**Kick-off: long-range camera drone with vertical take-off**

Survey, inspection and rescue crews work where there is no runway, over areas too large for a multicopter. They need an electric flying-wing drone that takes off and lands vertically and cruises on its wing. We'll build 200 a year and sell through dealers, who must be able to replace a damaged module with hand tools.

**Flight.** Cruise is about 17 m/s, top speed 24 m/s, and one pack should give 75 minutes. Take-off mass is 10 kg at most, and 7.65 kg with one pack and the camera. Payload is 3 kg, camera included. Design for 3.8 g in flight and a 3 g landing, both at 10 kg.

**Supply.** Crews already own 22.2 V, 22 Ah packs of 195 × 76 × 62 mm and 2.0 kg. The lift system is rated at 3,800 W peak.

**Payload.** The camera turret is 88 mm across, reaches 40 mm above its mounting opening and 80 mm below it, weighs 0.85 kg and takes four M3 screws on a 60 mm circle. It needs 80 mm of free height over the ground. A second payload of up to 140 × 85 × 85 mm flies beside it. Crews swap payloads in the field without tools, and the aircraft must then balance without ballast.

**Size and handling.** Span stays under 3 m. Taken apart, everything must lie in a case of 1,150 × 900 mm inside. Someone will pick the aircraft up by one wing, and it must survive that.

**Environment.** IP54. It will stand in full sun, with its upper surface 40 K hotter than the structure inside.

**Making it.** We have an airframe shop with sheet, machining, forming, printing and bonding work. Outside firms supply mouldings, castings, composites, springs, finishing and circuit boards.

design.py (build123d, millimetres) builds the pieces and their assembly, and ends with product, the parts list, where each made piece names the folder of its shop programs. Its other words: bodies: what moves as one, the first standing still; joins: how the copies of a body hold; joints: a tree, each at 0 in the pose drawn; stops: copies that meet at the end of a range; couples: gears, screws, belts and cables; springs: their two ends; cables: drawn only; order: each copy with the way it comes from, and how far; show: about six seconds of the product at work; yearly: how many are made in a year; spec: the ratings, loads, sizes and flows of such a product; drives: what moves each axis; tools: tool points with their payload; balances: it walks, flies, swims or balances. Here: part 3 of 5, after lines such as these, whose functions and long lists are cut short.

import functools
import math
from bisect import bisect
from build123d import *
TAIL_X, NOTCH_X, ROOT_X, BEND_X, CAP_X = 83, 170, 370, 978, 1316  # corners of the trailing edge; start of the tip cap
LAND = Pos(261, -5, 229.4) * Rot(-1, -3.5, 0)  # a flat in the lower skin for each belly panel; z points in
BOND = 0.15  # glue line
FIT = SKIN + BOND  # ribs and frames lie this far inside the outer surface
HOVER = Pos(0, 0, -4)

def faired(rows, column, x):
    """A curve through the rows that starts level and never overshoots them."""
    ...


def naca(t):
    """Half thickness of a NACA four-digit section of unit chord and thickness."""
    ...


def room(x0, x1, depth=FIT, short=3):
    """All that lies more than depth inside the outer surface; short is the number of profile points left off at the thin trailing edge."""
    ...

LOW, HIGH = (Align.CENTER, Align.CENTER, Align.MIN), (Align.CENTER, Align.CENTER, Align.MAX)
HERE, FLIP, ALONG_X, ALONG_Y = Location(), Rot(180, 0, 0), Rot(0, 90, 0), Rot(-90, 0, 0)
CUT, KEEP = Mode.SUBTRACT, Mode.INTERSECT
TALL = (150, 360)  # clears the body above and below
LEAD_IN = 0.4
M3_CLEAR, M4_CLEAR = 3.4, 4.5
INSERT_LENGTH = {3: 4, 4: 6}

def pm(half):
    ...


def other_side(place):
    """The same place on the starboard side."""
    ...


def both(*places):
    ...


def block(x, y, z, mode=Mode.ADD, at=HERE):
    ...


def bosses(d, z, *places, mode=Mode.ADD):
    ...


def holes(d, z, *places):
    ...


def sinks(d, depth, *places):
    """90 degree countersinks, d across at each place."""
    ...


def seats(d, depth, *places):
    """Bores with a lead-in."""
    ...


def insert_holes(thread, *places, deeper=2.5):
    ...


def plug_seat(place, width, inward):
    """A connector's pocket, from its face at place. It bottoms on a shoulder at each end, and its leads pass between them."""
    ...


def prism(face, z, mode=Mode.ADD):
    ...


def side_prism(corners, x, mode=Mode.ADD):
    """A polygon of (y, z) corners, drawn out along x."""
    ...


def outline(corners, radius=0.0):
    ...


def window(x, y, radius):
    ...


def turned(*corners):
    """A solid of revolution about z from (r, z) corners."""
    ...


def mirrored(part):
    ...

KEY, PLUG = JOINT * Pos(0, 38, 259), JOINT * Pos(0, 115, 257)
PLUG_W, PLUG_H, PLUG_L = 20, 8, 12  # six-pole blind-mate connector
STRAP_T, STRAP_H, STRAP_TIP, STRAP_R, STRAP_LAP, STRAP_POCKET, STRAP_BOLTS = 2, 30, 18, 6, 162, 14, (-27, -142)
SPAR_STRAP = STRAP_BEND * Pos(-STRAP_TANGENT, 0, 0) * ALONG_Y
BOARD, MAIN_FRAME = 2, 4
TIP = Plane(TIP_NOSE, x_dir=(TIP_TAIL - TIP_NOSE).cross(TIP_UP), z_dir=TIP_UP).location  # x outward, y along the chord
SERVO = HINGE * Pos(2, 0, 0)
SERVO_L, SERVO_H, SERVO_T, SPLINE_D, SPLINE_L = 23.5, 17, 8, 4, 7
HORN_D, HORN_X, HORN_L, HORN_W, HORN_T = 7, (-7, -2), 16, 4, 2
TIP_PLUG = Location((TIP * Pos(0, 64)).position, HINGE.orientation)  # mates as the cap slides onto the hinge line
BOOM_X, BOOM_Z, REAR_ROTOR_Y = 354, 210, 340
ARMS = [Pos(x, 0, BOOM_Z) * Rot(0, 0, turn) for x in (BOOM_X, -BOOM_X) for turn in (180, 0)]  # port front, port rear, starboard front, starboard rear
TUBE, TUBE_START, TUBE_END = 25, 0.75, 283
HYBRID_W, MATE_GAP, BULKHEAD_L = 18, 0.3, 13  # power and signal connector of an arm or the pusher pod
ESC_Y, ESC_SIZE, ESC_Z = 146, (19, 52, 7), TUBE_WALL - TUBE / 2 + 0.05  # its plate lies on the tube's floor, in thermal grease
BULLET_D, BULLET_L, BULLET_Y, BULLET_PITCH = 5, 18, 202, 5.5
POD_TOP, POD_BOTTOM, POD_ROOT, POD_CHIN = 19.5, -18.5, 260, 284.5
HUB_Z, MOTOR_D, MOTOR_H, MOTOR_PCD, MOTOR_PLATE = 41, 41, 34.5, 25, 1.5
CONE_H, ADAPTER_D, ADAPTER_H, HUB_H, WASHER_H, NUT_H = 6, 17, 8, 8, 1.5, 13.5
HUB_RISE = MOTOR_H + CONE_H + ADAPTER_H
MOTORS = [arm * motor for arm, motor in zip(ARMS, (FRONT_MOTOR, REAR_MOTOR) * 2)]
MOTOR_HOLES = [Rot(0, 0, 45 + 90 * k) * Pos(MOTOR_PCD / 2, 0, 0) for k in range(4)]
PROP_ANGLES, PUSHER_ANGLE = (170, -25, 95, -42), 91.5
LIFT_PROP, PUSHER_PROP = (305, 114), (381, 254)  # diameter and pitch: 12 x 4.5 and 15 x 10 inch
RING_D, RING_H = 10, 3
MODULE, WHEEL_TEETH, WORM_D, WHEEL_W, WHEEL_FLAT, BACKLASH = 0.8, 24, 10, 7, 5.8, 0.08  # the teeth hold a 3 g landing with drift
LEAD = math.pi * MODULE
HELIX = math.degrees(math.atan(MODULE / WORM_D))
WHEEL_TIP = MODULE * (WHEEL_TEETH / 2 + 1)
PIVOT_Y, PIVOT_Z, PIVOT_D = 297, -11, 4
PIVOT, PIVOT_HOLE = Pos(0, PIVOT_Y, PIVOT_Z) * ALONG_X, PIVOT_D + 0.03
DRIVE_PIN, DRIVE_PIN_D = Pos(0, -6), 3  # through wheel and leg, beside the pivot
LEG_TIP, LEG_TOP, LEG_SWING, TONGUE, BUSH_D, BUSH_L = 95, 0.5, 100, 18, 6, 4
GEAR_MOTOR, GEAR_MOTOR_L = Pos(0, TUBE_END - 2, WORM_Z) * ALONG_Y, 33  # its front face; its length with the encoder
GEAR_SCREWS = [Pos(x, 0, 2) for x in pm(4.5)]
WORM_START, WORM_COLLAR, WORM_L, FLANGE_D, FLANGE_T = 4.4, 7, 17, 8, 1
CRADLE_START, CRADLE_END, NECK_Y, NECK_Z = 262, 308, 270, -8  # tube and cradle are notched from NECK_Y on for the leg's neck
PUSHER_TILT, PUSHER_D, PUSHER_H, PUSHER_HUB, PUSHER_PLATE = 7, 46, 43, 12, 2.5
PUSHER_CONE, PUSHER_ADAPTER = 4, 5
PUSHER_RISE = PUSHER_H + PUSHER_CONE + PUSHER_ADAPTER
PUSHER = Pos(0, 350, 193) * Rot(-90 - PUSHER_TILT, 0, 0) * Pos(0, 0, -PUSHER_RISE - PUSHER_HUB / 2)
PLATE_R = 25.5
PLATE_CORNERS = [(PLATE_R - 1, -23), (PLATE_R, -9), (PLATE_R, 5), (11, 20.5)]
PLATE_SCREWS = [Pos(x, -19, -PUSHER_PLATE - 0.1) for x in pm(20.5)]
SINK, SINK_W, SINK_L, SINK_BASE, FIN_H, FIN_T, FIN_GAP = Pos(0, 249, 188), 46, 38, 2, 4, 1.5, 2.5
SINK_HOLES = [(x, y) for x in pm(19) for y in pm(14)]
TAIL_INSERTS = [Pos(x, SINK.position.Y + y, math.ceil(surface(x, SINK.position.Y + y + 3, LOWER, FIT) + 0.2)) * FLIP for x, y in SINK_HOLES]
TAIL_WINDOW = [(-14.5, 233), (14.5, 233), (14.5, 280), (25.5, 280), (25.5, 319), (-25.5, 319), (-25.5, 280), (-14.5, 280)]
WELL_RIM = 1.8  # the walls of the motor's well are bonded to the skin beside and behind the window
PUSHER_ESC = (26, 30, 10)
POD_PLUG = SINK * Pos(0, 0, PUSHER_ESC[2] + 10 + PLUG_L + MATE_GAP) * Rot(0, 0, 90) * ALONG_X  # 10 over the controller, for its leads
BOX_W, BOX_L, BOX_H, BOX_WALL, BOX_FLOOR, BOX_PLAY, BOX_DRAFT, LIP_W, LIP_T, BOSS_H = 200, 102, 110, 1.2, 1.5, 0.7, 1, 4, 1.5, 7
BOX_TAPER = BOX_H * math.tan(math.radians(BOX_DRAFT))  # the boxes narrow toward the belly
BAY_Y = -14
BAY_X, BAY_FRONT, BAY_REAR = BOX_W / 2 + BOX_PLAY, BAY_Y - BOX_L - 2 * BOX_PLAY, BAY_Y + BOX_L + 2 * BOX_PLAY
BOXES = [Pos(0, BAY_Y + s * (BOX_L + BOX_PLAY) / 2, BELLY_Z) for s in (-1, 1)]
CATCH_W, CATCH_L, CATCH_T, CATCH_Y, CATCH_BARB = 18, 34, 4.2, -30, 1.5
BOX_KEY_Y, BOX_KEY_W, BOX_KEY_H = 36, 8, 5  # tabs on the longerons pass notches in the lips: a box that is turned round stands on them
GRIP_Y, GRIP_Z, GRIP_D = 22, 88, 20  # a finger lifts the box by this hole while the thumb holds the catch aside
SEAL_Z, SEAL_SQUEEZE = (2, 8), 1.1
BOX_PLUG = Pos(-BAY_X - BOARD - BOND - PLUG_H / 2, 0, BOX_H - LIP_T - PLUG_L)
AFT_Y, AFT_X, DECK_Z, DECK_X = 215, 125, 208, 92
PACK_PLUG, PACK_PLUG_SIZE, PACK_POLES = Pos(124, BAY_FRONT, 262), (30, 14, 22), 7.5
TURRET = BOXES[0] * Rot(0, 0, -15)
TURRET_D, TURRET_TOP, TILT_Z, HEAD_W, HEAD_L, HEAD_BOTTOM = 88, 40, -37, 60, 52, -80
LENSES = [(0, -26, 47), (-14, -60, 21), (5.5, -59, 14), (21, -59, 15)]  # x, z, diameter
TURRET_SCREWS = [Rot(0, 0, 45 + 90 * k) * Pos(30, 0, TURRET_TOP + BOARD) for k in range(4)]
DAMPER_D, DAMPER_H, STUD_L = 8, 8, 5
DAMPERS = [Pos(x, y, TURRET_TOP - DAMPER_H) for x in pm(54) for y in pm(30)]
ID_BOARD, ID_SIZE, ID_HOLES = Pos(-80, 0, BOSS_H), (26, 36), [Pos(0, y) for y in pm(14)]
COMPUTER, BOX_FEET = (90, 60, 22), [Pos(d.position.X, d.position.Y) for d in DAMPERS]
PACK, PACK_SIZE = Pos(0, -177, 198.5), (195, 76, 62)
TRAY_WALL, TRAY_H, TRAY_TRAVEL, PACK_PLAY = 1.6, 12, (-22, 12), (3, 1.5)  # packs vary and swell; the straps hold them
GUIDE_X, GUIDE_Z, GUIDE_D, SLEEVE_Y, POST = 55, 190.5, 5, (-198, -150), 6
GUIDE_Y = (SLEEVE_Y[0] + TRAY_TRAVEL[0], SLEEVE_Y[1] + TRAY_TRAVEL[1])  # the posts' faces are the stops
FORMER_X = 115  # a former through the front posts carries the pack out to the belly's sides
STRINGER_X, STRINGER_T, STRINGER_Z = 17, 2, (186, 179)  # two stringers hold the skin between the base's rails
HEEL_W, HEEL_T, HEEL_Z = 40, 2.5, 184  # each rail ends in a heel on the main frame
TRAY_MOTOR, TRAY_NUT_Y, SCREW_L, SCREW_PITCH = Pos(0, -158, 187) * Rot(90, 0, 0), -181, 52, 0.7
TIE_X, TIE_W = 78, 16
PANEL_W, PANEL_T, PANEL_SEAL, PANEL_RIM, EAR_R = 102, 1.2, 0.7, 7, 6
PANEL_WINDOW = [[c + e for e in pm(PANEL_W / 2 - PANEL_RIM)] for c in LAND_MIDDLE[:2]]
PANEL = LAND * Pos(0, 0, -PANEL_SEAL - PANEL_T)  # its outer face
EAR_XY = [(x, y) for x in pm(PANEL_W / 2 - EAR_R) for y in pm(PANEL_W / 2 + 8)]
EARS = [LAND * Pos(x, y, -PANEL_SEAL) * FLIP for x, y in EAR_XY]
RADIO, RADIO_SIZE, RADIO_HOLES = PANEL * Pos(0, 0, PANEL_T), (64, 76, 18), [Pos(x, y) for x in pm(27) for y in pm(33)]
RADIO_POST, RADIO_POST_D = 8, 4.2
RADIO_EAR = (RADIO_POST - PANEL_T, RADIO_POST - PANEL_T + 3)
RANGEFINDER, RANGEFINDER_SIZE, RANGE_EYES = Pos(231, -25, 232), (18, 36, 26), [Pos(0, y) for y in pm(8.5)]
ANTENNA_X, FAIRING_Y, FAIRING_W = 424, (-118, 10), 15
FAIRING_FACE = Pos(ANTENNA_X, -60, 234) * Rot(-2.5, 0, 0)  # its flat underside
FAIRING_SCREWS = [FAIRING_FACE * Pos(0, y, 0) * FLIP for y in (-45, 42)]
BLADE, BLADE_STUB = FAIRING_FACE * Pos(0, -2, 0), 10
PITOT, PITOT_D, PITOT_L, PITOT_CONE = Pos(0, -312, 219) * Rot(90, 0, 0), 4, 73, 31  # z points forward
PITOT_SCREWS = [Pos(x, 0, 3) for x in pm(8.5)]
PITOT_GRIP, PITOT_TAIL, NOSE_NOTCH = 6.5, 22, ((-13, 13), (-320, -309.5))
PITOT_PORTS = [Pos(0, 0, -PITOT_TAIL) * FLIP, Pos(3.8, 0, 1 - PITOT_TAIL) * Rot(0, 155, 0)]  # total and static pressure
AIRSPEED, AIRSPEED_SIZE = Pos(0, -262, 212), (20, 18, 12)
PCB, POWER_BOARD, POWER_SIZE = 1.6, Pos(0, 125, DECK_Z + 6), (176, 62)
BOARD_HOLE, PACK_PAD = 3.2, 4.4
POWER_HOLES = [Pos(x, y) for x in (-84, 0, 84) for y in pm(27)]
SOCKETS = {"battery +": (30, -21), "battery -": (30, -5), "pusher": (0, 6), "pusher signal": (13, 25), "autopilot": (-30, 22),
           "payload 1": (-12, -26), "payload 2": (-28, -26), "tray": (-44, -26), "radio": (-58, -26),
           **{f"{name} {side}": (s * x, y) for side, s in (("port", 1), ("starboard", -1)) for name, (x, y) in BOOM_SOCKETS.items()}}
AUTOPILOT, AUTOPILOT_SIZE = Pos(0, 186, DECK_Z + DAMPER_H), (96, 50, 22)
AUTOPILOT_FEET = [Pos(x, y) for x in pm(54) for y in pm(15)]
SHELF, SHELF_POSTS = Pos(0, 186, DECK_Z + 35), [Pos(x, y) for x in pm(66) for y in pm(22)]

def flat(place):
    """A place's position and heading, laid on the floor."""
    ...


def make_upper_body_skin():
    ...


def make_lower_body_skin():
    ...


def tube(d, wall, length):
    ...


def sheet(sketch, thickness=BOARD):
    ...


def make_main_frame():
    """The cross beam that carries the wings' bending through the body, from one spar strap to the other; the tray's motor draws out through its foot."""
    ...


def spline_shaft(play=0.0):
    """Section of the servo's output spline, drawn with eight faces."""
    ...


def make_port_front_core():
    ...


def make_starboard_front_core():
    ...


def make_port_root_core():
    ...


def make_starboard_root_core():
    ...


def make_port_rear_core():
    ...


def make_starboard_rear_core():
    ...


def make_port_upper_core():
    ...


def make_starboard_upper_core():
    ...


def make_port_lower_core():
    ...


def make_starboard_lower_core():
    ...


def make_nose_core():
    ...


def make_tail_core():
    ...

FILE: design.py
def make_leg():
    """A channel that hugs the tube when stowed; its tongue holds the worm wheel, which a cross pin drives it by."""
    def section(y, half, bottom, bevel):
        corners = [(half, LEG_TOP), (half, bottom + bevel), (half - 0.7 * bevel, bottom)]
        return Wire.make_polygon([(x, y, z) for x, z in corners + [(-x, z) for x, z in corners[::-1]]])
    floor = -TUBE / 2 - 0.3
    with BuildPart() as piece:
        add(Solid.make_loft([section(LEG_TIP, 14.4, -15.2, 2.2), section(POD_CHIN, 17.3, POD_BOTTOM, 5)], ruled=True))
        block(pm(TUBE / 2 + 0.3), (0, PIVOT_Y), (floor, 5), CUT)
        side_prism([(POD_ROOT - 0.8, 15), (POD_CHIN - 0.8, POD_BOTTOM), (POD_CHIN - 0.8, -25), (310, -25), (310, 15)], pm(30), CUT)
        side_prism([(LEG_TIP + 12, floor + 1), (LEG_TIP + 12, -14), (NECK_Y - 6, -16.3), (NECK_Y - 6, floor + 1)], pm(11), CUT)
        prism(outline([(-13.2, 130), (13.2, 130), (15, 245), (-15, 245)]), (floor, LEG_TOP - 2), CUT)
        side_prism([(NECK_Y + 3, floor), (NECK_Y + 7, NECK_Z), (288, NECK_Z), (PIVOT_Y, PIVOT_Z + 5), (PIVOT_Y + 3.5, PIVOT_Z), (PIVOT_Y + 3.5, PIVOT_Z - 5),
                    (PIVOT_Y + 1, POD_BOTTOM), (POD_CHIN - 2, POD_BOTTOM), (NECK_Y + 3, -17)], pm(TONGUE / 2))
        bosses(11, pm(TONGUE / 2), PIVOT)
        block(pm(WHEEL_W / 2 + 0.15), (PIVOT_Y - WHEEL_TIP - 0.4, 310), (PIVOT_Z - WHEEL_FLAT - 0.3, 5), CUT)
        block(pm(3), (PIVOT_Y - 2, 310), (-20, PIVOT_Z), CUT)
        holes(BUSH_D, pm(15), PIVOT)
        holes(DRIVE_PIN_D, pm(15), PIVOT * DRIVE_PIN)
        for x in pm(6.8):
            block((x - 1.2, x + 1.2), (283.5, 288), (-20, POD_BOTTOM + 1.2), CUT)
    return piece.part


WORM_R = (WORM_D / 2 - 1.25 * MODULE, WORM_D / 2 + MODULE)  # root and tip
WORM_GAP = LEAD / 2 + BACKLASH - 2.5 * MODULE * math.tan(math.radians(20))  # the groove's width at its root
WORM_BORE, WORM_COLLAR_R, WHEEL_BORE = 3, 3.75, 4.05
WORM_CHAMFER = WORM_R[1] - WORM_COLLAR_R  # at both ends of the thread, to below its root, so that it runs out blunt
WORM_MESH = PIVOT_Y - GEAR_MOTOR.position.Y - WORM_START
WORM = GEAR_MOTOR * Pos(0, 0, WORM_START)
WORM_SCREW = Pos(0, -4, 3) * Rot(90, 0, 0)


def make_worm():
    """Single start, right hand, module 0.8; a set screw bears on the motor shaft's flat."""
    root, tip = WORM_R
    flare = WORM_GAP / 2 + (tip + 0.1 - root) * math.tan(math.radians(20))
    section = Face(Wire.make_polygon([(root, 0, -WORM_GAP / 2), (tip + 0.1, 0, -flare), (tip + 0.1, 0, flare), (root, 0, WORM_GAP / 2)]))
    groove = Solid.sweep(section, Wire([Edge.make_helix(LEAD, LEAD, WORM_D / 2)]), is_frenet=True)
    with BuildPart() as piece:
        turned((WORM_BORE / 2, 0), (WORM_COLLAR_R, 0), (WORM_COLLAR_R, WORM_COLLAR), (tip, WORM_COLLAR + WORM_CHAMFER), (tip, WORM_L - WORM_CHAMFER),
               (WORM_COLLAR_R, WORM_L), (WORM_BORE / 2, WORM_L))
        for k in range(-3, 3):
            turn = Pos(0, 0, WORM_MESH + k * LEAD) * Rot(0, 0, 90) * groove
            add(turn, mode=CUT)
        holes(2, (-3.2, 1), WORM_SCREW)
    return piece.part


def make_worm_wheel():
    """24 involute teeth; the flat, on +x, keeps it within the stowed leg."""
    pitch = MODULE * WHEEL_TEETH / 2
    base, root, tip = pitch * math.cos(math.radians(20)), pitch - 1.15 * MODULE, pitch + MODULE
    involute = lambda r: math.tan(a := math.acos(base / r)) - a
    half = lambda r: (LEAD - 2 * BACKLASH) / (4 * pitch) + involute(pitch) - involute(max(r, base))
    at = lambda r, a: Vector(r * math.cos(a), r * math.sin(a), -WHEEL_W / 2)
    twist, step, edges = WHEEL_W * math.tan(math.radians(HELIX)) / pitch, 2 * math.pi / WHEEL_TEETH, []
    for a in (k * step - twist / 2 for k in range(WHEEL_TEETH)):
        for s in (-1, 1):
            edges += [Edge.make_line(at(root, a + s * half(root)), at(base, a + s * half(base))), Edge.make_three_point_arc(*(at(r, a + s * half(r)) for r in (base, pitch, tip)))]
        edges += [Edge.make_three_point_arc(at(tip, a - half(tip)), at(tip, a), at(tip, a + half(tip))),
                  Edge.make_three_point_arc(at(root, a + half(root)), at(root, a + step / 2), at(root, a + step - half(root)))]
    with BuildPart() as piece:
        add(Solid.extrude_linear_with_rotation(Face(Wire(edges)), (0, 0, -WHEEL_W / 2), (0, 0, WHEEL_W), math.degrees(twist)))
        block((WHEEL_FLAT, tip + 1), pm(tip), pm(WHEEL_W), CUT)
        holes(WHEEL_BORE, pm(10))
        holes(DRIVE_PIN_D + 0.02, pm(10), DRIVE_PIN)
    return piece.part


def make_worm_bush():
    """Flanged, 3 x 6 x 4; the flange's face is at z = 0."""
    with BuildPart() as piece:
        bosses(FLANGE_D, (0, FLANGE_T))
        bosses(BUSH_D, (0, BUSH_L))
        holes(WORM_BORE + 0.02, (0, BUSH_L))
    return piece.part


NUT_R, NUT_TIP, NUT_HOLE, NUT_THREAD, TOMMY = 5.5, 1.2, 9.9, 7.5, (2, 9)
NUT_SHOULDER, NUT_WAIST, NUT_CONE = 3.5, (4.2, 9), 1.5


def make_bullet_nut():
    """M6; a cross hole takes a tommy bar."""
    with BuildPart() as piece:
        with BuildSketch(Plane.XZ):
            with BuildLine():
                Polyline((NUT_TIP, NUT_H), (0, NUT_H), (0, NUT_HOLE + NUT_CONE), (2.5, NUT_HOLE), (2.5, NUT_THREAD), (3, NUT_THREAD), (3, 0), (NUT_R, 0), (NUT_R, NUT_SHOULDER))
                ThreePointArc((NUT_R, NUT_SHOULDER), NUT_WAIST, (NUT_TIP, NUT_H))
            make_face()
        revolve(axis=Axis.Z)
        holes(TOMMY[0], pm(8), Pos(0, 0, TOMMY[1]) * ALONG_X)
    return piece.part


def make_left_hand_bullet_nut():
    return make_bullet_nut()


WASHER_BORE, WASHER_BEVEL, RING_BORE, RING_PLAY = 6.2, 0.5, 6.05, 0.04


def make_propeller_washer():
    with BuildPart() as piece:
        turned((0, 0), (ADAPTER_D / 2 - WASHER_BEVEL, 0), (ADAPTER_D / 2, WASHER_BEVEL), (ADAPTER_D / 2, WASHER_H), (0, WASHER_H))
        holes(WASHER_BORE, (0, WASHER_H))
    return piece.part


def make_centring_ring():
    return tube(RING_D - RING_PLAY, (RING_D - RING_PLAY - RING_BORE) / 2, RING_H - 0.1)


# ================ Pusher pod ================
def make_pusher_pod():
    """A faceted keel under the tail: the motor's plate sits in a groove and is screwed to two posts; the controller lies on the heat sink, under a tower for the plug."""
    def section(y, top, side, flat_half, bottom):
        corners = [(top, 232), (top, side), (flat_half, bottom)]
        return Wire.make_polygon([(x, y, z) for x, z in corners + [(-x, z) for x, z in corners[::-1]]])
    y, z = SINK.position.Y, SINK.position.Z
    with BuildPart() as piece:
        add(Solid.make_loft([section(221, 33, 196, 27, 191), section(229, 32, 196, 24, z), section(269, 28.5, 198, 24, z), section(285, 28, 193, 13, 177), section(332, 26.5, 190, 13, 174)], ruled=True))
        side_prism([(282, 165), (328, 229), (345, 229), (345, 165)], pm(40), CUT)
        holes(PUSHER_D + 1.6, (-0.2, 60), PUSHER)
        block(pm(PUSHER_D / 2 + 0.8), (-40, 0), (-0.2, 60), CUT, PUSHER)
        groove = [(PLATE_R + 0.15, -40), *((x + 0.15, y + 0.1) for x, y in PLATE_CORNERS[2:])]
        extrude(PUSHER * Pos(0, 0, 0.1) * outline(groove + [(-x, y) for x, y in groove[::-1]]), PUSHER_PLATE + 0.2, dir=-PUSHER.z_axis.direction, mode=CUT)
        holes(32, (-7, 0), PUSHER)
        block(pm(16), (-40, 0), (-7, 0), CUT, PUSHER)
        prism(window(pm(PUSHER_ESC[0] / 2 + 0.7), (y - 16, y + 16), 1), (170, 240), CUT)
        block(pm(PUSHER_ESC[0] / 2 + 0.7), (y, 288), (z + 2, 240), CUT)
        holes(M3_CLEAR, (-5, 40), *(SINK * Pos(*h) for h in SINK_HOLES))
        for x in ((-24, -15.3), (15.3, 24)):
            for pocket, floor in ((pm(9.5), 2.5), ((18.5, 29), 7)):
                block(x, pocket, (floor, 50), CUT, SINK)
        add(room(-45, 45, -0.1), mode=CUT)
        block(pm(40), (200, 340), (226, 240), CUT)
        deck = z + PUSHER_ESC[2] + 0.3
        block(pm(PUSHER_ESC[0] / 2 + 1.2), (y - 5.6, y + 5.6), (deck, deck + 4))
        block(pm(HYBRID_W / 2 + 1.6), (y - 5.6, y + 5.6), (deck, POD_PLUG.position.Z - 3))
        block(pm(HYBRID_W / 2 - 1.5), (y - PLUG_H / 2, y + PLUG_H / 2), (deck, POD_PLUG.position.Z), CUT)
        plug_seat(POD_PLUG * Pos(MATE_GAP, 0), HYBRID_W, 1)
        for screw in PLATE_SCREWS:
            bosses(8, (-8, 0), PUSHER * screw)
            block(pm(4), (0, 12), (-8, 0), at=PUSHER * screw)
        insert_holes(3, *(PUSHER * screw for screw in PLATE_SCREWS))
    return piece.part


def make_pusher_plate():
    with BuildSketch() as sketch:
        add(outline(PLATE_CORNERS + [(-x, y) for x, y in PLATE_CORNERS[::-1]]))
        Circle(4, mode=CUT)
        with Locations(*MOTOR_HOLES, *map(flat, PLATE_SCREWS)):
            Circle(M3_CLEAR / 2, mode=CUT)
        with Locations((0, -15)):
            SlotOverall(16, 4.4, mode=CUT)
    return sheet(sketch.sketch, PUSHER_PLATE)


FINS = round((SINK_W + FIN_GAP) / (FIN_T + FIN_GAP))
SINK_GROOVES = [(k - (FINS - 2) / 2) * (FIN_T + FIN_GAP) for k in range(FINS - 1)]
SINK_RELIEF = (14.75, 10)  # the fins are cut back beyond this, for the screws' heads


def make_heat_sink():
    with BuildPart() as piece:
        Box(SINK_W, SINK_L, SINK_BASE + FIN_H, align=HIGH)
        with Locations(*((x, 0, -SINK_BASE) for x in SINK_GROOVES)):
            Box(FIN_GAP, SINK_L, FIN_H, align=HIGH, mode=CUT)
        for x, y in SINK_HOLES:
            prism(window(*(sorted((math.copysign(start, c), 2 * c)) for start, c in zip(SINK_RELIEF, (x, y))), 3), (-10, -SINK_BASE), CUT)
        holes(M3_CLEAR, pm(10), *(Pos(*h) for h in SINK_HOLES))
    return piece.part


def make_tail_block():
    """Bonded over the tail's window and to the aft frame: takes the pod's screws and socket, and keeps the weather out."""
    front, y, (wide, rear) = AFT_Y + BOARD + BOND, SINK.position.Y, TAIL_WINDOW[4]
    with BuildPart() as piece:
        side_prism([(front, 180), (front, 214), (234, 214), (240, 222), (270, 222), (278, 228), (rear + 1, 228), (rear + 1, 180)], pm(24.5))
        block(pm(wide + WELL_RIM), (278, rear + WELL_RIM), (180, 228))
        block((-PLUG_L - 1.5, 0), pm(HYBRID_W / 2 + 1.6), pm(PLUG_H / 2 + 1.6), at=POD_PLUG)
        block(pm(22), (front + 2, 229.5), (170, 212.5), CUT)
        side_prism([(232.5, 170), (232.5, 210), (240.5, 220.4), (270.5, 220.4), (279, 226.5), (300, 226.5), (300, 170)], pm(14.5), CUT)
        block(pm(wide), (279.7, rear - 1), (170, 226.5), CUT)
        for s in (-1, 1):
            block((s * 16, s * 30), (241, 257), (170, 240), CUT)
            block((s * 16, s * 30), (front, 277), (214, 240), CUT)
            block((s * 16, s * 30), (269, 277), (170, 240), CUT)
        insert_holes(3, *TAIL_INSERTS, deeper=4.5)
        block((-PLUG_L, 3), pm(HYBRID_W / 2 + 0.1), pm(PLUG_H / 2 + 0.1), CUT, POD_PLUG)
        block(pm(HYBRID_W / 2 - 1.5), (y - 8, y), [POD_PLUG.position.Z + e for e in (PLUG_L - 6, PLUG_L)], CUT)  # the socket's leads leave forward
        add(room(-45, 45, short=2), mode=KEEP)
    return piece.part


def box_envelope(inset=0.0, floor=0.0):
    """The box's drafted outside, or the room that lies inset within it."""
    def level(z):
        shrink = inset + BOX_TAPER * (1 - z / BOX_H)
        return (Pos(0, 0, z) * window(pm(BOX_W / 2 - shrink), pm(BOX_L / 2 - shrink), 4 - shrink)).face().outer_wire()
    return Solid.make_loft([level(floor), level(BOX_H)], ruled=True)


@functools.cache
def box_tub():
    x, y, lip = BOX_W / 2, BOX_L / 2, (BOX_H - LIP_T, BOX_H)
    feet, inside = [*BOX_FEET, *(flat(ID_BOARD * h) for h in ID_HOLES)], box_envelope(BOX_WALL, BOX_FLOOR)
    with BuildPart() as piece:
        add(box_envelope())
        prism(window(pm(x + LIP_W), pm(y - 5), 2), lip)
        prism(window((-x - 12.5, -x + 2), pm(PLUG_W / 2 + 2), 2), lip)
        add(inside.fillet(BOX_WALL / 2, inside.faces().sort_by(Axis.Z)[0].edges()), mode=CUT)
        prism(window((-x - 9.5, -x - 3.5), pm(7), 2), lip, CUT)
        for s in (-1, 1):
            block((s * (x + 0.3), s * (x + LIP_W)), [BOX_KEY_Y + e for e in pm(BOX_KEY_W / 2 + 1)], lip, CUT)
        with Locations(*(f * Pos(0, 0, BOX_FLOOR) for f in feet)):
            Cone(3.6, 3.5, BOSS_H - BOX_FLOOR, align=LOW)
        holes(4, (BOX_FLOOR, BOSS_H), *feet)
    return piece.part


def make_payload_box():
    """The tub, with a finger hole drilled in each end."""
    with BuildPart() as piece:
        add(box_tub())
        holes(GRIP_D, pm(BOX_W), Pos(0, GRIP_Y, GRIP_Z) * ALONG_X)
    return piece.part


def make_box_seal():
    """Silicone foam strip, 6 x 4, round the front box's foot and squeezed by the bay's walls and the other box's strip; turned round, the rear box's."""
    with BuildPart() as piece:
        prism(window(pm(BAY_X + SEAL_SQUEEZE), (BAY_FRONT - BOXES[0].position.Y - SEAL_SQUEEZE, BAY_Y - BOXES[0].position.Y + SEAL_SQUEEZE / 2), 1), SEAL_Z)
        add(box_envelope(), mode=CUT)
    return piece.part


TURRET_HOLE = TURRET_D + 2.5


def make_turret_boot():
    """Closes the ring between the box's floor and the turret's fixed base, and lets it move on its dampers; its collar is bonded on with silicone sealant."""
    r, base = TURRET_HOLE / 2, TURRET_D / 2 - 2 + 0.05
    with BuildPart() as piece:
        turned((r, BOX_FLOOR), (r + 2, BOX_FLOOR), (r + 2, BOX_FLOOR + 0.8), (r + 0.8, BOX_FLOOR + 1.5), (r + 0.8, 13), (base + 0.8, 15), (base + 0.8, 18), (base, 18), (base, 14.5), (r, 12.5))
    return piece.part


def make_camera_box():
    """The same tub, with the turret's opening routed in its floor."""
    with BuildPart() as piece:
        add(make_payload_box())
        holes(TURRET_HOLE, (0, BOX_FLOOR))
    return piece.part


def make_box_catch():
    """A leaf on the longeron that clicks over a box's lip; built about the lip's upper edge."""
    wall, face = BAY_X + BOARD + 0.1 - BOX_W / 2 - LIP_W, 0.15
    side = [(wall, -CATCH_L - 14), (face + CATCH_T, -CATCH_L - 14), (face + CATCH_T, -CATCH_L), (face + 2.4, 7), (face + 4, 11), (face + 2, 11.5), (-CATCH_BARB, 1.2), (-CATCH_BARB, 0.1), (face, 0.1),
            (face, 2 - CATCH_L), (wall, -CATCH_L)]
    with BuildPart() as piece:
        extrude(Face(Wire.make_polygon([(x, 0, z) for x, z in side])), CATCH_W / 2, both=True)
    return piece.part


def make_damper_plate():
    with BuildSketch() as sketch:
        RectangleRounded(122, 76, 7)
        Circle(16, mode=CUT)
        with Locations(*map(flat, DAMPERS), *(flat(BOXES[0].inverse() * TURRET * s) for s in TURRET_SCREWS)):
            Circle(M3_CLEAR / 2, mode=CUT)
        with Locations(*((x, 0) for x in pm(47))):
            RectangleRounded(18, 40, 6, mode=CUT)
    return sheet(sketch.sketch)


def board(size, mounting, wire_pads=()):
    with BuildSketch() as sketch:
        RectangleRounded(*size, 2)
        with Locations(*mounting):
            Circle(BOARD_HOLE / 2, mode=CUT)
        for pad in wire_pads:
            with Locations(pad):
                Circle(PACK_PAD / 2, mode=CUT)
    return sheet(sketch.sketch, PCB)


def make_payload_board():
    return board(ID_SIZE, ID_HOLES)


def make_power_board():
    return board(POWER_SIZE, POWER_HOLES, [SOCKETS["battery +"], SOCKETS["battery -"]])


# ================ Battery tray ================
GUIDES = [Pos(x, GUIDE_Y[0] - POST + 1.5, GUIDE_Z) * ALONG_Y for x in pm(GUIDE_X)]
GUIDE_L = GUIDE_Y[1] - GUIDE_Y[0] + 2 * POST - 1.5
TRAY_NUT = Pos(0, TRAY_NUT_Y, TRAY_MOTOR.position.Z) * Rot(90, 0, 0) * Rot(0, 0, 90)


def make_battery_tray():
    """Slides on two rods, with side play on one of them; a fork underneath holds the lead screw's nut."""
    (w, l, _), y, z = PACK_SIZE, PACK.position.Y, PACK.position.Z
    with BuildPart() as piece:
        pocket = w / 2 + PACK_PLAY[0], l / 2 + PACK_PLAY[1]
        prism(Pos(0, y) * window(*(pm(half + TRAY_WALL) for half in pocket), 2), (z - 2, z + TRAY_H))
        prism(Pos(0, y) * window(*map(pm, pocket), 0), (z, z + TRAY_H), CUT)
        for x in (-84, -29, 29, 84):
            prism(Pos(x, y) * window(pm(20 if abs(x) < GUIDE_X else 9), pm(32), 5), (z - 3, z + 1), CUT)
        for x in pm(GUIDE_X):
            bosses(GUIDE_D + 3.6, SLEEVE_Y, Pos(x, 0, GUIDE_Z) * ALONG_Y)
            block((x - 2.5, x + 2.5), SLEEVE_Y, (GUIDE_Z, z - 1))
            seats(GUIDE_D + 0.3, 60, Pos(x, SLEEVE_Y[1], GUIDE_Z) * ALONG_Y)
        extrude(Plane.XZ.offset(-SLEEVE_Y[1]) * Pos(GUIDE_X, GUIDE_Z) * window(pm(GUIDE_D / 2 + 0.65), pm(GUIDE_D / 2 + 0.2), GUIDE_D / 2), 60, mode=CUT)
        axis = TRAY_MOTOR.position.Z
        block(pm(5.6), (TRAY_NUT_Y - 5.4, TRAY_NUT_Y + 2.2), (axis - 3.5, z - 1))
        block(pm(3.65), (TRAY_NUT_Y - 3.35, TRAY_NUT_Y + 0.15), (axis - 5, axis + 4.3), CUT)
        block(pm(2.25), (TRAY_NUT_Y - 6, TRAY_NUT_Y + 3), (axis - 5, axis + 2.25), CUT)
    return piece.part


def make_tray_base():
    """Bonded into the nose and to the main frame: posts for the guide rods, which are also the tray's stops, and the gear motor's mount."""
    top, face, frame = GUIDE_Z + 4.5, TRAY_MOTOR.position.Y, BAY_FRONT - MAIN_FRAME - BOND
    with BuildPart() as piece:
        block(pm(GUIDE_X + 5), (face + 4, face + 12), (TALL[0], 181))
        block(pm(FORMER_X), (GUIDE_Y[0] - POST, GUIDE_Y[0] - 0.05), (TALL[0], top))
        for x in pm(STRINGER_X):
            side_prism([(GUIDE_Y[0] - 1, TALL[0]), (GUIDE_Y[0] - 1, STRINGER_Z[0]), (face + 5, STRINGER_Z[1]), (face + 5, TALL[0])], [x + e for e in pm(STRINGER_T / 2)])
        for x in pm(GUIDE_X):
            block([x + e for e in pm(HEEL_W / 2)], (frame - HEEL_T, frame), (TALL[0], HEEL_Z))
            side_prism([(GUIDE_Y[0] - POST, TALL[0]), (GUIDE_Y[0] - POST, top), (GUIDE_Y[0] - 0.05, top), (GUIDE_Y[0] - 0.05, 185.8), (GUIDE_Y[1] + 0.05, 181),
                        (GUIDE_Y[1] + 0.05, top), (GUIDE_Y[1] + POST, top), (GUIDE_Y[1] + POST, HEEL_Z), (frame, HEEL_Z), (frame, TALL[0])], (x - 5, x + 5))
        block(pm(8), (face - 2, face + 18), (TALL[0], top - 1))
        block(pm(6.15), pm(5.15), (-40, 0), CUT, TRAY_MOTOR)
        holes(4.4, (0, 3), TRAY_MOTOR)
        holes(1.8, (-3, 0), *(TRAY_MOTOR * s for s in GEAR_SCREWS))
        holes(GUIDE_D + 0.15, (0, GUIDE_L + 1), *GUIDES)
        add(room(*pm(NOTCH_X)), mode=KEEP)
    return piece.part


def make_guide_rod():
    with BuildPart() as piece:
        Cylinder(GUIDE_D / 2, GUIDE_L, align=LOW)
        chamfer(piece.edges().filter_by(GeomType.CIRCLE), LEAD_IN)
    return piece.part


# ================ Belly panels, antenna fairings, pitot ================
PANEL_GAP = 0.05


def ears_plan(grow=0.0):
    with BuildSketch() as sketch:
        Rectangle(PANEL_W, PANEL_W)
        for x, y in EAR_XY:
            with Locations((x, y - math.copysign(8, y))):
                SlotCenterToCenter(16, 2 * EAR_R + grow, rotation=90)
    return sketch.sketch


def panel_plan():
    with BuildSketch() as sketch:
        add(ears_plan(-0.2))
        with Locations(*EAR_XY):
            Circle(M3_CLEAR / 2, mode=CUT)
    return sketch.sketch


def make_port_panel():
    """Carries the rangefinder, which looks straight down through an oval window."""
    w, l, _ = RANGEFINDER_SIZE
    with BuildPart() as piece:
        block(pm(w / 2 + 1.6), pm(l / 2 + 1.6), (-20, 8), at=RANGEFINDER)
        block(pm(w / 2 + 0.1), pm(l / 2 + 0.1), (0, 8), CUT, RANGEFINDER)
        block(pm(PANEL_W), pm(PANEL_W), (-30, PANEL_T / 2), CUT, PANEL)
        add(PANEL * sheet(panel_plan(), PANEL_T))
        prism(RANGEFINDER * window(pm(6.5), pm(15.5), 6), (-20, 0), CUT)
    return piece.part


def make_starboard_panel():
    """Aluminium: the radio lies flat on it, and so sheds its heat to the airstream."""
    with BuildSketch() as sketch:
        add(panel_plan())
        with Locations(*RADIO_HOLES):
            Circle(RADIO_POST_D / 2, mode=CUT)
    return sheet(sketch.sketch, PANEL_T)


def make_panel_gasket():
    """Silicone foam strip, 5 x 1, squeezed to 0.7."""
    with BuildSketch() as sketch:
        Rectangle(PANEL_W - 1, PANEL_W - 1)
        Rectangle(PANEL_W - 11, PANEL_W - 11, mode=CUT)
    return sheet(sketch.sketch, 1)


@functools.cache
def make_port_panel_frame():
    """Bonded round the panel's window. Its bosses pass through the skin, so that the panel's ears bear on them."""
    with BuildPart() as piece:
        add(LAND * Pos(0, 0, FIT) * sheet(ears_plan(1), 1.5))
        prism(window(*PANEL_WINDOW, 5), TALL, CUT)
        bosses(7, (-8.5, 0), *EARS)
        insert_holes(3, *EARS, deeper=3.3)
    return piece.part


def make_starboard_panel_frame():
    return mirrored(make_port_panel_frame())


@functools.cache
def make_port_antenna_fairing():
    """A pale, flat-bottomed blister that carries the blade antenna."""
    def plan(z, grow):
        y0, y1, half = FAIRING_Y[0] - FAIRING_FACE.position.Y - grow, FAIRING_Y[1] - FAIRING_FACE.position.Y + grow, FAIRING_W / 2 - 2 + grow
        points = [(0, y1), (0.8 * half, y1 - 16), (half, 0), (half, y0 + 22), (0.75 * half, y0 + 6), (0, y0)]
        ring = points + [(-x, y) for x, y in points[-2:0:-1]]
        return FAIRING_FACE * Wire([Edge.make_spline([Vector(x, y, z) for x, y in ring], periodic=True)])
    with BuildPart() as piece:
        add(Solid.make_loft([plan(0, 0), plan(2, 1.3), plan(7, 2.1), plan(14, 2.3)]))
        holes(M3_CLEAR, (-25, 0), *FAIRING_SCREWS)
        sinks(6.8, 1.7, *FAIRING_SCREWS)
        holes(5.1, (-1, 25), BLADE)
        add(room(ANTENNA_X - 20, ANTENNA_X + 20, -PANEL_GAP), mode=CUT)
    return piece.part


def make_starboard_antenna_fairing():
    return mirrored(make_port_antenna_fairing())


def make_pitot_socket():
    """Saddles the nose and tapers to the tube."""
    def oval(z, wide, high):
        return Wire([Edge.make_ellipse(wide, high, Plane.XY.offset(z))])
    with BuildPart() as piece:
        add(Solid.make_loft([oval(-6, 16, 9.5), oval(0, 14.5, 9), oval(6, 10.5, 6.8), oval(14, 6.6, 5.4), oval(PITOT_CONE, 3.4, 3.3)]))
        holes(M3_CLEAR, (-12, 0), *PITOT_SCREWS)
        holes(5.9, (0, 20), *PITOT_SCREWS)
        holes(PITOT_D + 0.05, (-12, PITOT_CONE))
        add(PITOT.inverse() * room(-30, 30, -0.25), mode=CUT)
    return piece.part


def make_nose_block():
    """Bonded inside the nose: inserts for the pitot socket and a shelf for the airspeed sensor."""
    front, sensor = PITOT.position.Y + PITOT_GRIP - 3, AIRSPEED.position
    with BuildPart() as piece:
        block(pm(15), (front, front + 9), (195, 238))
        block(pm(11), (front + 8, sensor.Y + 9), (sensor.Z - 2, sensor.Z))
        insert_holes(3, *(PITOT * s * Pos(0, 0, -PITOT_GRIP) for s in PITOT_SCREWS), deeper=3)
        holes(PITOT_D + 0.3, (-30, 0), PITOT)
        block((0, 5.2), pm(1.3), (-30, 0), CUT, PITOT)
        add(room(-30, 30), mode=KEEP)
    return piece.part

# ================ Bought parts ================
def motor_base(d, h):
    """Outrunner's base and bearing tube; four M3 on a 25 circle."""
    with BuildPart() as piece:
        turned((5.5, 0), (d / 2 - 1, 0), (d / 2 - 1, 5), (7.5, 5), (7.5, h - 4), (5.5, h - 4), (5.5, h - 9), (4.5, h - 9), (4.5, 7), (5.5, 7))
        holes(3, (0, 5), *MOTOR_HOLES)
        holes(6, (0, 5), *(Rot(0, 0, 90 * k) * Pos(13, 0) for k in (0, 2)))
    return piece.part


def motor_winding(d, h):
    """Twelve wound teeth."""
    with BuildPart() as piece:
        with BuildSketch(Plane.XY.offset(8)):
            Circle(9.5)
            with PolarLocations(0, 12):
                Polygon((8, -1.7), (d / 2 - 4.4, -3.4), (d / 2 - 4.4, 3.4), (8, 1.7), align=None)
            Circle(7.5, mode=CUT)
        extrude(amount=h - 13)
    return piece.part


def motor_bell(d, h, cone):
    """The can with fourteen magnets and cooling slots, and the shaft with its clip."""
    r = d / 2
    with BuildPart() as piece:
        turned((0, 0.6), (2.5, 0.6), (2.5, 1.2), (3.4, 1.2), (3.4, 1.95), (2.5, 1.95), (2.5, h - 3.95), (3.4, h - 3.95), (3.4, h - 2), (r - 1.3, h - 2), (r - 1.3, 5.6), (r, 5.6),
               (r, h - 1), (r - 2.5, h + cone / 3), (ADAPTER_D / 2 + 3, h + cone), (0, h + cone))
        with BuildSketch(Plane.XY.offset(8)):
            with PolarLocations(r - 2.2, 14):
                Rectangle(2.4, 5.5)
        extrude(amount=h - 15)
        with BuildSketch(Plane.XY.offset(h - 2.5)):
            for k in range(6):
                SlotArc(Edge.make_circle(r - 5, start_angle=60 * k + 16, end_angle=60 * k + 44), 3.2)
        extrude(amount=cone + 3, mode=CUT)
    return piece.part


def motor_adapter(seat, height, stud):
    """The bell's propeller seat with its M6 stud."""
    r, foot = ADAPTER_D / 2, seat - height
    with BuildPart() as piece:
        turned((0, foot), (r + 0.5, foot), (r + 0.5, foot + 1), (r - 1, foot + 2), (r - 1, seat - 2.5), (r, seat - 2), (r, seat), (3, seat), (3, seat + stud - 0.5), (2.5, seat + stud), (0, seat + stud))
    return piece.part


LIFT_STUD, PUSHER_STUD = HUB_H + WASHER_H + 6.5, PUSHER_HUB + WASHER_H + 9


def make_lift_base():
    return motor_base(MOTOR_D, MOTOR_H)


def make_lift_winding():
    return motor_winding(MOTOR_D, MOTOR_H)


def make_lift_bell():
    return motor_bell(MOTOR_D, MOTOR_H, CONE_H)


def make_lift_adapter():
    return motor_adapter(HUB_RISE, ADAPTER_H, LIFT_STUD)


def make_pusher_base():
    return motor_base(PUSHER_D, PUSHER_H)


def make_pusher_winding():
    return motor_winding(PUSHER_D, PUSHER_H)


def make_pusher_bell():
    with BuildPart() as piece:
        add(motor_bell(PUSHER_D, PUSHER_H, PUSHER_CONE))
        for turn in range(0, 360, 45):
            extrude(Rot(0, 0, turn) * (Plane.YZ.offset(PUSHER_D / 2 - 3) * Pos(0, PUSHER_H - 4.5) * window(pm(6), pm(2), 1.8)), 4, mode=CUT)
    return piece.part


def make_pusher_adapter():
    return motor_adapter(PUSHER_RISE, PUSHER_ADAPTER, PUSHER_STUD)


def make_motor_bearing():
    """685ZZ, 5 x 11 x 5."""
    with BuildPart() as piece:
        turned((2.52, 0), (3.45, 0), (3.45, 0.3), (4.7, 0.3), (4.7, 0), (5.5, 0), (5.5, 5), (4.7, 5), (4.7, 4.7), (3.45, 4.7), (3.45, 5), (2.52, 5))
    return piece.part


def propeller(size, hub_d, hub_h, chords, fade, way=HERE, bow=0):
    """Two twisted blades, bowed forward near the root; chords: (share of the radius, chord, thickness); the twist fades toward the hub, which stands on z = 0."""
    radius, pitch = size[0] / 2, size[1]

    def section(share, chord, thickness):
        r = share * radius
        twist = math.degrees(math.atan(pitch / (2 * math.pi * r))) * math.tanh(share / fade) ** 2
        stations = [(1 - math.cos(math.pi * k / 6)) / 2 for k in range(7)]
        top, bottom = ([Vector(r, chord * (0.45 - t) + bow * math.sin(math.pi * share ** 0.55) ** 2, chord * 0.1 * t * (1 - t) + s * (thickness * naca(t) + 0.2 * t)) for t in stations] for s in (1, -1))
        return Wire([Edge.make_spline(top[:0:-1] + bottom), Edge.make_line(bottom[-1], top[-1])]).rotate(Axis.X, twist)
    shares = [chords[0][0] + (1 - chords[0][0]) * k / 13 for k in range(14)]
    blade = way * Solid.make_loft([section(s, faired(chords, 1, s), faired(chords, 2, s)) for s in shares])
    with BuildPart() as piece:
        Cylinder(hub_d / 2, hub_h, rotation=(0, 0, 90), align=LOW)
        for turn in (0, 180):
            add(Pos(0, 0, hub_h / 2) * Rot(0, 0, turn) * blade)
        holes(6.3, (0, hub_h))
        holes(RING_D, (0, RING_H))
    return piece.part


@functools.cache
def make_lift_prop_ccw():
    chords = [(0.036, 11, 5), (0.1, 14, 4.5), (0.2, 23, 3.6), (0.33, 30, 3.2), (0.5, 29, 2.6), (0.7, 23, 1.9), (0.87, 16, 1.3), (1, 8, 0.7)]
    return propeller(LIFT_PROP, ADAPTER_D + 1, HUB_H, chords, 0.2)


def make_lift_prop_cw():
    return mirrored(make_lift_prop_ccw())


def make_pusher_prop():
    chords = [(0.036, 14, 8), (0.1, 16, 7), (0.2, 25, 5.5), (0.33, 31, 4.4), (0.5, 30, 3.4), (0.7, 21, 2.3), (0.87, 13, 1.5), (1, 8.5, 0.9)]
    return propeller(PUSHER_PROP, 22, PUSHER_HUB, chords, 0.21, FLIP, 6)


def make_pitot_tube():
    """Pitot-static probe: total pressure at its mouth, static pressure at a ring of holes, and a nipple for each."""
    r, tail = PITOT_D / 2, 7 - PITOT_TAIL
    with BuildPart() as piece:
        turned((0, tail), (r, tail), (r, PITOT_L - 2), (r - 0.6, PITOT_L), (0, PITOT_L))
        bosses(2, (-8, 0), *PITOT_PORTS)
        holes(1.2, (-PITOT_TAIL, PITOT_L))
        holes(0.6, (r - 0.8, r + 1), *(Pos(0, 0, PITOT_L - 20) * Rot(0, 0, 90 * k) * ALONG_X for k in range(4)))
    return piece.part


def make_gear_motor():
    """N20 case: 12 x 10, two M1.6 at 9 centres; the encoder's board and cap are at the back."""
    with BuildPart() as piece:
        Cylinder(6, 25, align=HIGH)
        Box(12, 10, 25, align=HIGH, mode=KEEP)
        Box(12, 10, 9, align=HIGH)
        block(pm(6), pm(5), (-GEAR_MOTOR_L, -25))
        holes(1.6, (-5, 0), *GEAR_SCREWS)
        holes(3.04, (-6, 0))
    return piece.part


def make_gear_shaft():
    with BuildPart() as piece:
        bosses(3 - 0.02, (-6, 25))
        block(pm(2), (-2, -1), (WORM_START, 12), CUT)
    return piece.part


def make_lead_screw():
    with BuildPart() as piece:
        turned((0, -6), (1.49, -6), (1.49, 3), (2, 3), (2, SCREW_L - 0.5), (1.5, SCREW_L), (0, SCREW_L))
    return piece.part


def make_servo():
    with BuildPart() as piece:
        block((0, SERVO_H - 2), (SERVO_T / 2, SERVO_T / 2 - SERVO_L), pm(SERVO_T / 2))
        chamfer(piece.edges().filter_by(Axis.X), 0.6)
        holes(3.04, (0, 6), ALONG_X)
    return piece.part


def make_servo_output():
    with BuildPart() as piece:
        extrude(Pos(-0.05, 0, 0) * spline_shaft(), SPLINE_L, dir=(-1, 0, 0))
        bosses(3, (-0.1, 6), ALONG_X)
    return piece.part


def make_servo_horn():
    with BuildPart() as piece:
        bosses(HORN_D, HORN_X, ALONG_X)
        block((HORN_X[1] - HORN_T, HORN_X[1]), (0, HORN_L), pm(HORN_W / 2))
        extrude(Pos(HORN_X[1], 0, 0) * spline_shaft(-0.01), 4, dir=(-1, 0, 0), mode=CUT)
    return piece.part


def make_lamp():
    with BuildPart() as piece:
        turned((0, 0), (2.9, 0), (2.9, 1), (2.5, 1), (2.5, 6.1), (0, 6.1))
        with Locations((0, 0, 6.1)):
            Sphere(2.49)
        block(pm(1.5), pm(0.25), (-4, 0))
    return piece.part


def case(size, radius=2.0, mounting=(), bore=3.0, depth=5.0):
    """A bought unit's outside, standing on z = 0."""
    with BuildPart() as piece:
        Box(*size, align=LOW)
        fillet(piece.edges().filter_by(Axis.Z), radius)
        chamfer(piece.faces().sort_by(Axis.Z)[-1].edges(), min(radius / 2, 1))
        if mounting:
            holes(bore, (0, depth), *mounting)
    return piece.part


def finned_case(size, feet):
    with BuildPart() as piece:
        add(case(size, 4))
        prism(window(*(pm(c + 4.5) for c in tuple(feet[-1].position)[:2]), 3), (0, 2))
        holes(M3_CLEAR, (0, 2), *feet)
        with Locations(*((x, 0, size[2]) for x in range(-30, 31, 6))):
            Box(3, size[1] - 14, 3, align=HIGH, mode=CUT)
    return piece.part


def make_radio():
    with BuildPart() as piece:
        add(case(RADIO_SIZE, 4, RADIO_HOLES, M3_CLEAR, RADIO_SIZE[2]))
        holes(6.4, (RADIO_EAR[1], RADIO_SIZE[2]), *RADIO_HOLES)
        for x, y, _ in (h.position for h in RADIO_HOLES):
            block((x - math.copysign(4.2, x), 2 * x), (y - math.copysign(4.2, y), 2 * y), (0, RADIO_EAR[0]), CUT)
        with Locations(*((x, 0, RADIO_SIZE[2]) for x in range(-18, 19, 6))):
            Box(3, RADIO_SIZE[1], 3, align=HIGH, mode=CUT)
    return piece.part


def make_rangefinder():
    with BuildPart() as piece:
        add(case(RANGEFINDER_SIZE, 1))
        bosses(11.5, (-4.5, 0), *RANGE_EYES)
    return piece.part


PLUG_PINS = {1.5: [Pos(0, y, z) * ALONG_X for y in (-5, 0, 5) for z in pm(1.6)]}
BAY_PINS = {1: [Pos(0, 2 * k - 7, z) * ALONG_X for k in range(8) for z in pm(1.6)]}
HYBRID_PINS = {3.5: [Pos(0, y) * ALONG_X for y in pm(5.5)], 0.8: [Pos(0, y, z) * ALONG_X for y in (-2, 0, 2) for z in pm(1.6)]}


def blind_socket(width, pins):
    """Its face is at x = 0."""
    with BuildPart() as piece:
        block((-PLUG_L, 0), pm(width / 2), pm(PLUG_H / 2))
        for d, places in pins.items():
            holes(d + 0.05, (-7, 0), *places)
    return piece.part


def blind_plug(width, pins):
    with BuildPart() as piece:
        block((0, PLUG_L), pm(width / 2), pm(PLUG_H / 2))
        for d, places in pins.items():
            bosses(d, (-6, 0), *places)
    return piece.part


def make_socket():
    return blind_socket(PLUG_W, PLUG_PINS)


def make_plug():
    return blind_plug(PLUG_W, PLUG_PINS)


def make_hybrid_socket():
    return blind_socket(HYBRID_W, HYBRID_PINS)


def make_hybrid_plug():
    return blind_plug(HYBRID_W, HYBRID_PINS)


def make_bullet_connector():
    """A mated 3.5 mm pair in its sleeve."""
    with BuildPart() as piece:
        Cylinder(BULLET_D / 2, BULLET_L, align=LOW)
        chamfer(piece.edges().filter_by(GeomType.CIRCLE), 0.8)
    return piece.part


PACK_PINS = [Pos(x, 0, 0) * ALONG_Y for x in pm(PACK_POLES)]


def make_battery_socket():
    w, h, l = PACK_PLUG_SIZE
    with BuildPart() as piece:
        block(pm(w / 2), (-l + 6, 6), pm(h / 2))
        block(pm(w / 2 - 1.2), (-l + 6, -l + 16), pm(h / 2 - 1.2), CUT)
        bosses(8, (-l + 7, -l + 16), *PACK_PINS)
    return piece.part


def make_battery_plug():
    w, h, l = PACK_PLUG_SIZE
    with BuildPart() as piece:
        block(pm(w / 2), (-l - 6, -l + 6), pm(h / 2))
        block(pm(w / 2 - 1.25), (-l + 6, -l + 15.8), pm(h / 2 - 1.25))
        holes(8, (-l + 6.5, -l + 16), *PACK_PINS)
    return piece.part


def make_strap():
    (_, l, h), rim = PACK_SIZE, PACK_PLAY[1] + TRAY_WALL
    inner = [(l / 2 + rim, -2), (l / 2 + rim, TRAY_H), (l / 2, h), (-l / 2, h), (-l / 2 - rim, TRAY_H), (-l / 2 - rim, -2)]
    with BuildPart() as piece:
        side_prism([(y + math.copysign(0.8, y), z + (0.8 if z > TRAY_H else -0.8 if z < 0 else 0)) for y, z in inner], pm(TIE_W / 2))
        side_prism(inner, pm(TIE_W / 2), CUT)
    return piece.part


def make_blade_antenna():
    def section(z, y0, y1, thickness):
        return Wire([Edge.make_ellipse((y1 - y0) / 2, thickness / 2, Plane((0, (y0 + y1) / 2, z), x_dir=(0, 1, 0), z_dir=(0, 0, 1)))])
    with BuildPart() as piece:
        add(Solid.make_loft([section(0, -19, 19, 7), section(-4, -13, 15, 4.5), section(-25, 8, 33, 3)], ruled=True))
        bosses(5, (0, BLADE_STUB))
    return piece.part


def make_turret_base():
    with BuildPart() as piece:
        bosses(TURRET_D - 4, (11, TURRET_TOP))
        holes(30.1, (11, 20))
        holes(3, (-BOARD - 6, -BOARD), *TURRET_SCREWS)
    return piece.part


TILT = Pos(0, 0, TILT_Z) * ALONG_X


def make_turret_yoke():
    with BuildPart() as piece:
        with BuildSketch(Plane.YZ):
            Polygon((-29, 1), (-26, TILT_Z), (-11, TILT_Z - 28), (11, TILT_Z - 28), (26, TILT_Z), (29, 1), align=None)
            fillet([v for v in vertices() if v.Y < 0], 14)
        extrude(amount=37, both=True)
        bosses(TURRET_D, (-70, 5), mode=KEEP)
        bosses(TURRET_D, (-1, 10.9))
        block(pm(HEAD_W / 2 + 0.6), pm(50), (-80, -1), CUT)
        holes(91, pm(HEAD_W / 2 + 0.6), TILT)
        for cap in (TILT, TILT * FLIP):
            with Locations(cap * Pos(0, 0, 33)):
                Cone(20.5, 17.5, 8, align=LOW)
            holes(3.5, (35.5, 45), cap * Pos(23.5, 0), cap * Pos(-29, 12))
        holes(20.1, pm(36), TILT)
        bosses(30, (10.9, 20))
    return piece.part


LENS_PLACES = [(Pos(x, -HEAD_L / 2, z) * Rot(90, 0, 0), d) for x, z, d in LENSES]


def make_turret_head():
    with BuildPart() as piece:
        with BuildSketch(Plane.XZ):
            add(window(pm(HEAD_W / 2), (HEAD_BOTTOM, -1.5), 0))
            fillet(vertices().group_by(Axis.Y)[-1], 22)
            fillet(vertices().group_by(Axis.Y)[0], 7)
        extrude(amount=HEAD_L / 2, both=True)
        for s in (-1, 1):
            side_prism([(s * (HEAD_L / 2 + 1), HEAD_BOTTOM + 10), (s * (HEAD_L / 2 - 12), HEAD_BOTTOM - 1), (s * (HEAD_L / 2 + 1), HEAD_BOTTOM - 1)], pm(40), CUT)
        bosses(20, pm(35.9), TILT)
        for place, d in LENS_PLACES:
            holes(d, (-5, 0), place)
        block(pm(24), (-HEAD_L / 2 + 5, -HEAD_L / 2 + 7), (-66, -20), CUT)
    return piece.part


def make_turret_optics():
    with BuildPart() as piece:
        block(pm(24), (-HEAD_L / 2 + 5, -HEAD_L / 2 + 7), (-66, -20))
        for place, d in LENS_PLACES:
            add(place * Solid.revolve(Face(Wire.make_polygon([(0, 0, -5), (d / 2, 0, -5), (d / 2, 0, 0.6), (d / 2 - 1.2, 0, 0.6), (d / 2 - 2, 0, -2.5), (d / 4, 0, -1.6), (0, 0, -1.3)])), 360, Axis.Z))
    return piece.part


def hex_socket(across, z):
    extrude(Pos(0, 0, z[0]) * Face(Wire.make_polygon([Vector(across / math.sqrt(3), 0, 0).rotate(Axis.Z, 60 * k) for k in range(6)])), z[1] - z[0], dir=(0, 0, 1), mode=CUT)


@functools.cache
def cap_screw(d, length):
    """ISO 4762."""
    head, key = {1.6: (3, 1.5), 3: (5.5, 2.5), 4: (7, 3)}[d]
    with BuildPart() as piece:
        turned((0, -length), (0.38 * d, -length), (d / 2, 0.12 * d - length), (d / 2, 0), (head / 2, 0), (head / 2, 0.9 * d), (head / 2 - 0.1 * d, d), (0, d))
        hex_socket(key, (0.45 * d, d))
    return piece.part


@functools.cache
def button_screw(length):
    """ISO 7380, M3."""
    with BuildPart() as piece:
        turned((0, -length), (1.15, -length), (1.5, 0.36 - length), (1.5, 0), (2.85, 0), (2.85, 0.25), (2.6, 0.66), (2, 1.25), (1.25, 1.65), (0, 1.65))
        hex_socket(2, (0.6, 1.65))
    return piece.part


@functools.cache
def sunk_screw(length):
    """ISO 10642, M3."""
    with BuildPart() as piece:
        turned((0, -length), (1.2, -length), (1.5, 0.3 - length), (1.5, -1.86), (3.36, 0), (0, 0))
        hex_socket(2, (-1.1, 0))
    return piece.part


def set_screw(d, length):
    """ISO 4026."""
    with BuildPart() as piece:
        turned((0, -length), (0.38 * d, -length), (d / 2, 0.12 * d - length), (d / 2, 0), (0, 0))
        hex_socket({2: 0.9, 3: 1.5}[d], (-0.52 * d, 0))
    return piece.part


@functools.cache
def insert(thread):
    with BuildPart() as piece:
        bosses(thread + 1, (-INSERT_LENGTH[thread], 0))
        holes(thread, (-INSERT_LENGTH[thread], 0))
    return piece.part


@functools.cache
def nut(thread):
    """ISO 4032."""
    across, high = {3: (5.5, 2.4), 4: (7, 3.2), 6: (10, 5.2)}[thread]
    with BuildPart() as piece:
        with BuildSketch():
            RegularPolygon(across / 2, 6, major_radius=False)
            Circle(thread / 2, mode=CUT)
        extrude(amount=high)
    return piece.part


def lock_nut(thread):
    """ISO 10511."""
    r, plain, high = {3: (2.6, 2.4, 4), 6: (4.7, 5.2, 7)}[thread]
    with BuildPart() as piece:
        add(nut(thread))
        turned((thread / 2, plain), (r, plain), (r, high - 0.15 * r), (0.85 * r, high), (thread / 2, high))
    return piece.part


@functools.cache
def dowel(d, length):
    """ISO 2338."""
    with BuildPart() as piece:
        Cylinder(d / 2, length, align=LOW)
        chamfer(piece.edges().filter_by(GeomType.CIRCLE), d / 10)
    return piece.part


@functools.cache
def stud_post(high, round_body=False):
    """M3 male-female: a hexagon standoff, or a rubber damper; the stud points down from z = 0."""
    with BuildPart() as piece:
        with BuildSketch():
            Circle(DAMPER_D / 2) if round_body else RegularPolygon(2.75, 6, major_radius=False)
        extrude(amount=high)
        bosses(3, (-STUD_L, 0))
        holes(3, (high - 5, high))
    return piece.part


# ================ Where the pieces go ================
def frame_at(y, thickness=BOARD):
    return Pos(0, y + thickness, 0) * Rot(90, 0, 0)


RIB_FLAT = Plane.YZ.location  # a rib's flat, stood along y


def ribs(place):
    return [place * RIB_FLAT, other_side(place) * Pos(-BOARD, 0, 0) * RIB_FLAT]


def on_arms(*places):
    return [arm * p for arm in ARMS for p in places]


def on_motors(*places, motors=MOTORS):
    return [motor * p for motor in motors for p in places]


def up(z):
    return Pos(0, 0, z)


PROPS = [motor * up(HUB_RISE) * Rot(0, 0, angle) for motor, angle in zip(MOTORS, PROP_ANGLES)]
RIGHT_HAND, LEFT_HAND = MOTORS[1:3], MOTORS[::3]  # the clockwise rotors have left-hand studs
BULLETS = [Pos(BULLET_PITCH * k, BULLET_Y, ESC_Z + ESC_SIZE[2] / 2) * ALONG_Y for k in (-1, 0, 1)]
STRAP_SCREWS = both(*(SPAR_STRAP * Pos(x, 0, -BOND - MAIN_FRAME) * FLIP for x in STRAP_BOLTS))
PUSHER_SEAT = PUSHER * up(PUSHER_RISE)
TIPS = [TIP, other_side(TIP) * Rot(0, 180, 0)]
SERVOS = [tip * TIP.inverse() * SERVO for tip in TIPS]
TIP_PLUGS = [tip * TIP.inverse() * TIP_PLUG for tip in TIPS]
WING_PLUGS, MATED = [PLUG, other_side(PLUG) * Rot(0, 0, 180)], Pos(MATE_GAP, 0, 0)
PYLON = Pos(BOOM_X, 0, BOOM_Z)
RADIO_PLACE = other_side(RADIO)
BAY_PLUGS = [box * BOX_PLUG * Rot(0, -90, 0) for box in BOXES]
BOARD_POST, SHELF_POST, CAMERA_POST = POWER_BOARD.position.Z - DECK_Z, SHELF.position.Z - DECK_Z, DAMPERS[0].position.Z - BOSS_H
COMPUTER_Z = TURRET_TOP + BOARD + CAMERA_POST  # the camera's computer stands over the damper plate, and leaves the rear box free
DECK_STUDS = [POWER_BOARD * h * up(-BOARD_POST) for h in POWER_HOLES] + [AUTOPILOT * f * up(-DAMPER_H) for f in AUTOPILOT_FEET] + [SHELF * p * up(-SHELF_POST) for p in SHELF_POSTS]
SINK_SCREWS = [SINK * Pos(x, y, -SINK_BASE) * FLIP for x, y in SINK_HOLES]

if __name__ == "__main__":
    bearing, socket, plug, washer, ring = make_motor_bearing(), make_socket(), make_plug(), make_propeller_washer(), make_centring_ring()
    hybrid_socket, hybrid_plug = make_hybrid_socket(), make_hybrid_plug()

    def copies(part, places):
        return [HOVER * place * part for place in places]

    assembly = Compound(children=[
        HOVER * make_lower_body_skin(),  # Lower body skin-1
        HOVER * make_upper_body_skin(),  # Upper body skin-1
        HOVER * make_nose_core(),  # Nose core-1
        HOVER * make_tail_core(),  # Tail core-1
        HOVER * make_port_lower_core(),  # Port lower core-1
        HOVER * make_starboard_lower_core(),  # Starboard lower core-1
        HOVER * make_port_upper_core(),  # Port upper core-1
        HOVER * make_starboard_upper_core(),  # Starboard upper core-1
        HOVER * make_port_front_core(),  # Port front core-1
        HOVER * make_starboard_front_core(),  # Starboard front core-1
        HOVER * make_port_root_core(),  # Port root core-1
        HOVER * make_starboard_root_core(),  # Starboard root core-1
        HOVER * make_port_rear_core(),  # Port rear core-1
        HOVER * make_starboard_rear_core(),  # Starboard rear core-1
        HOVER * frame_at(BAY_FRONT - MAIN_FRAME, MAIN_FRAME) * make_main_frame(),  # Main frame-1
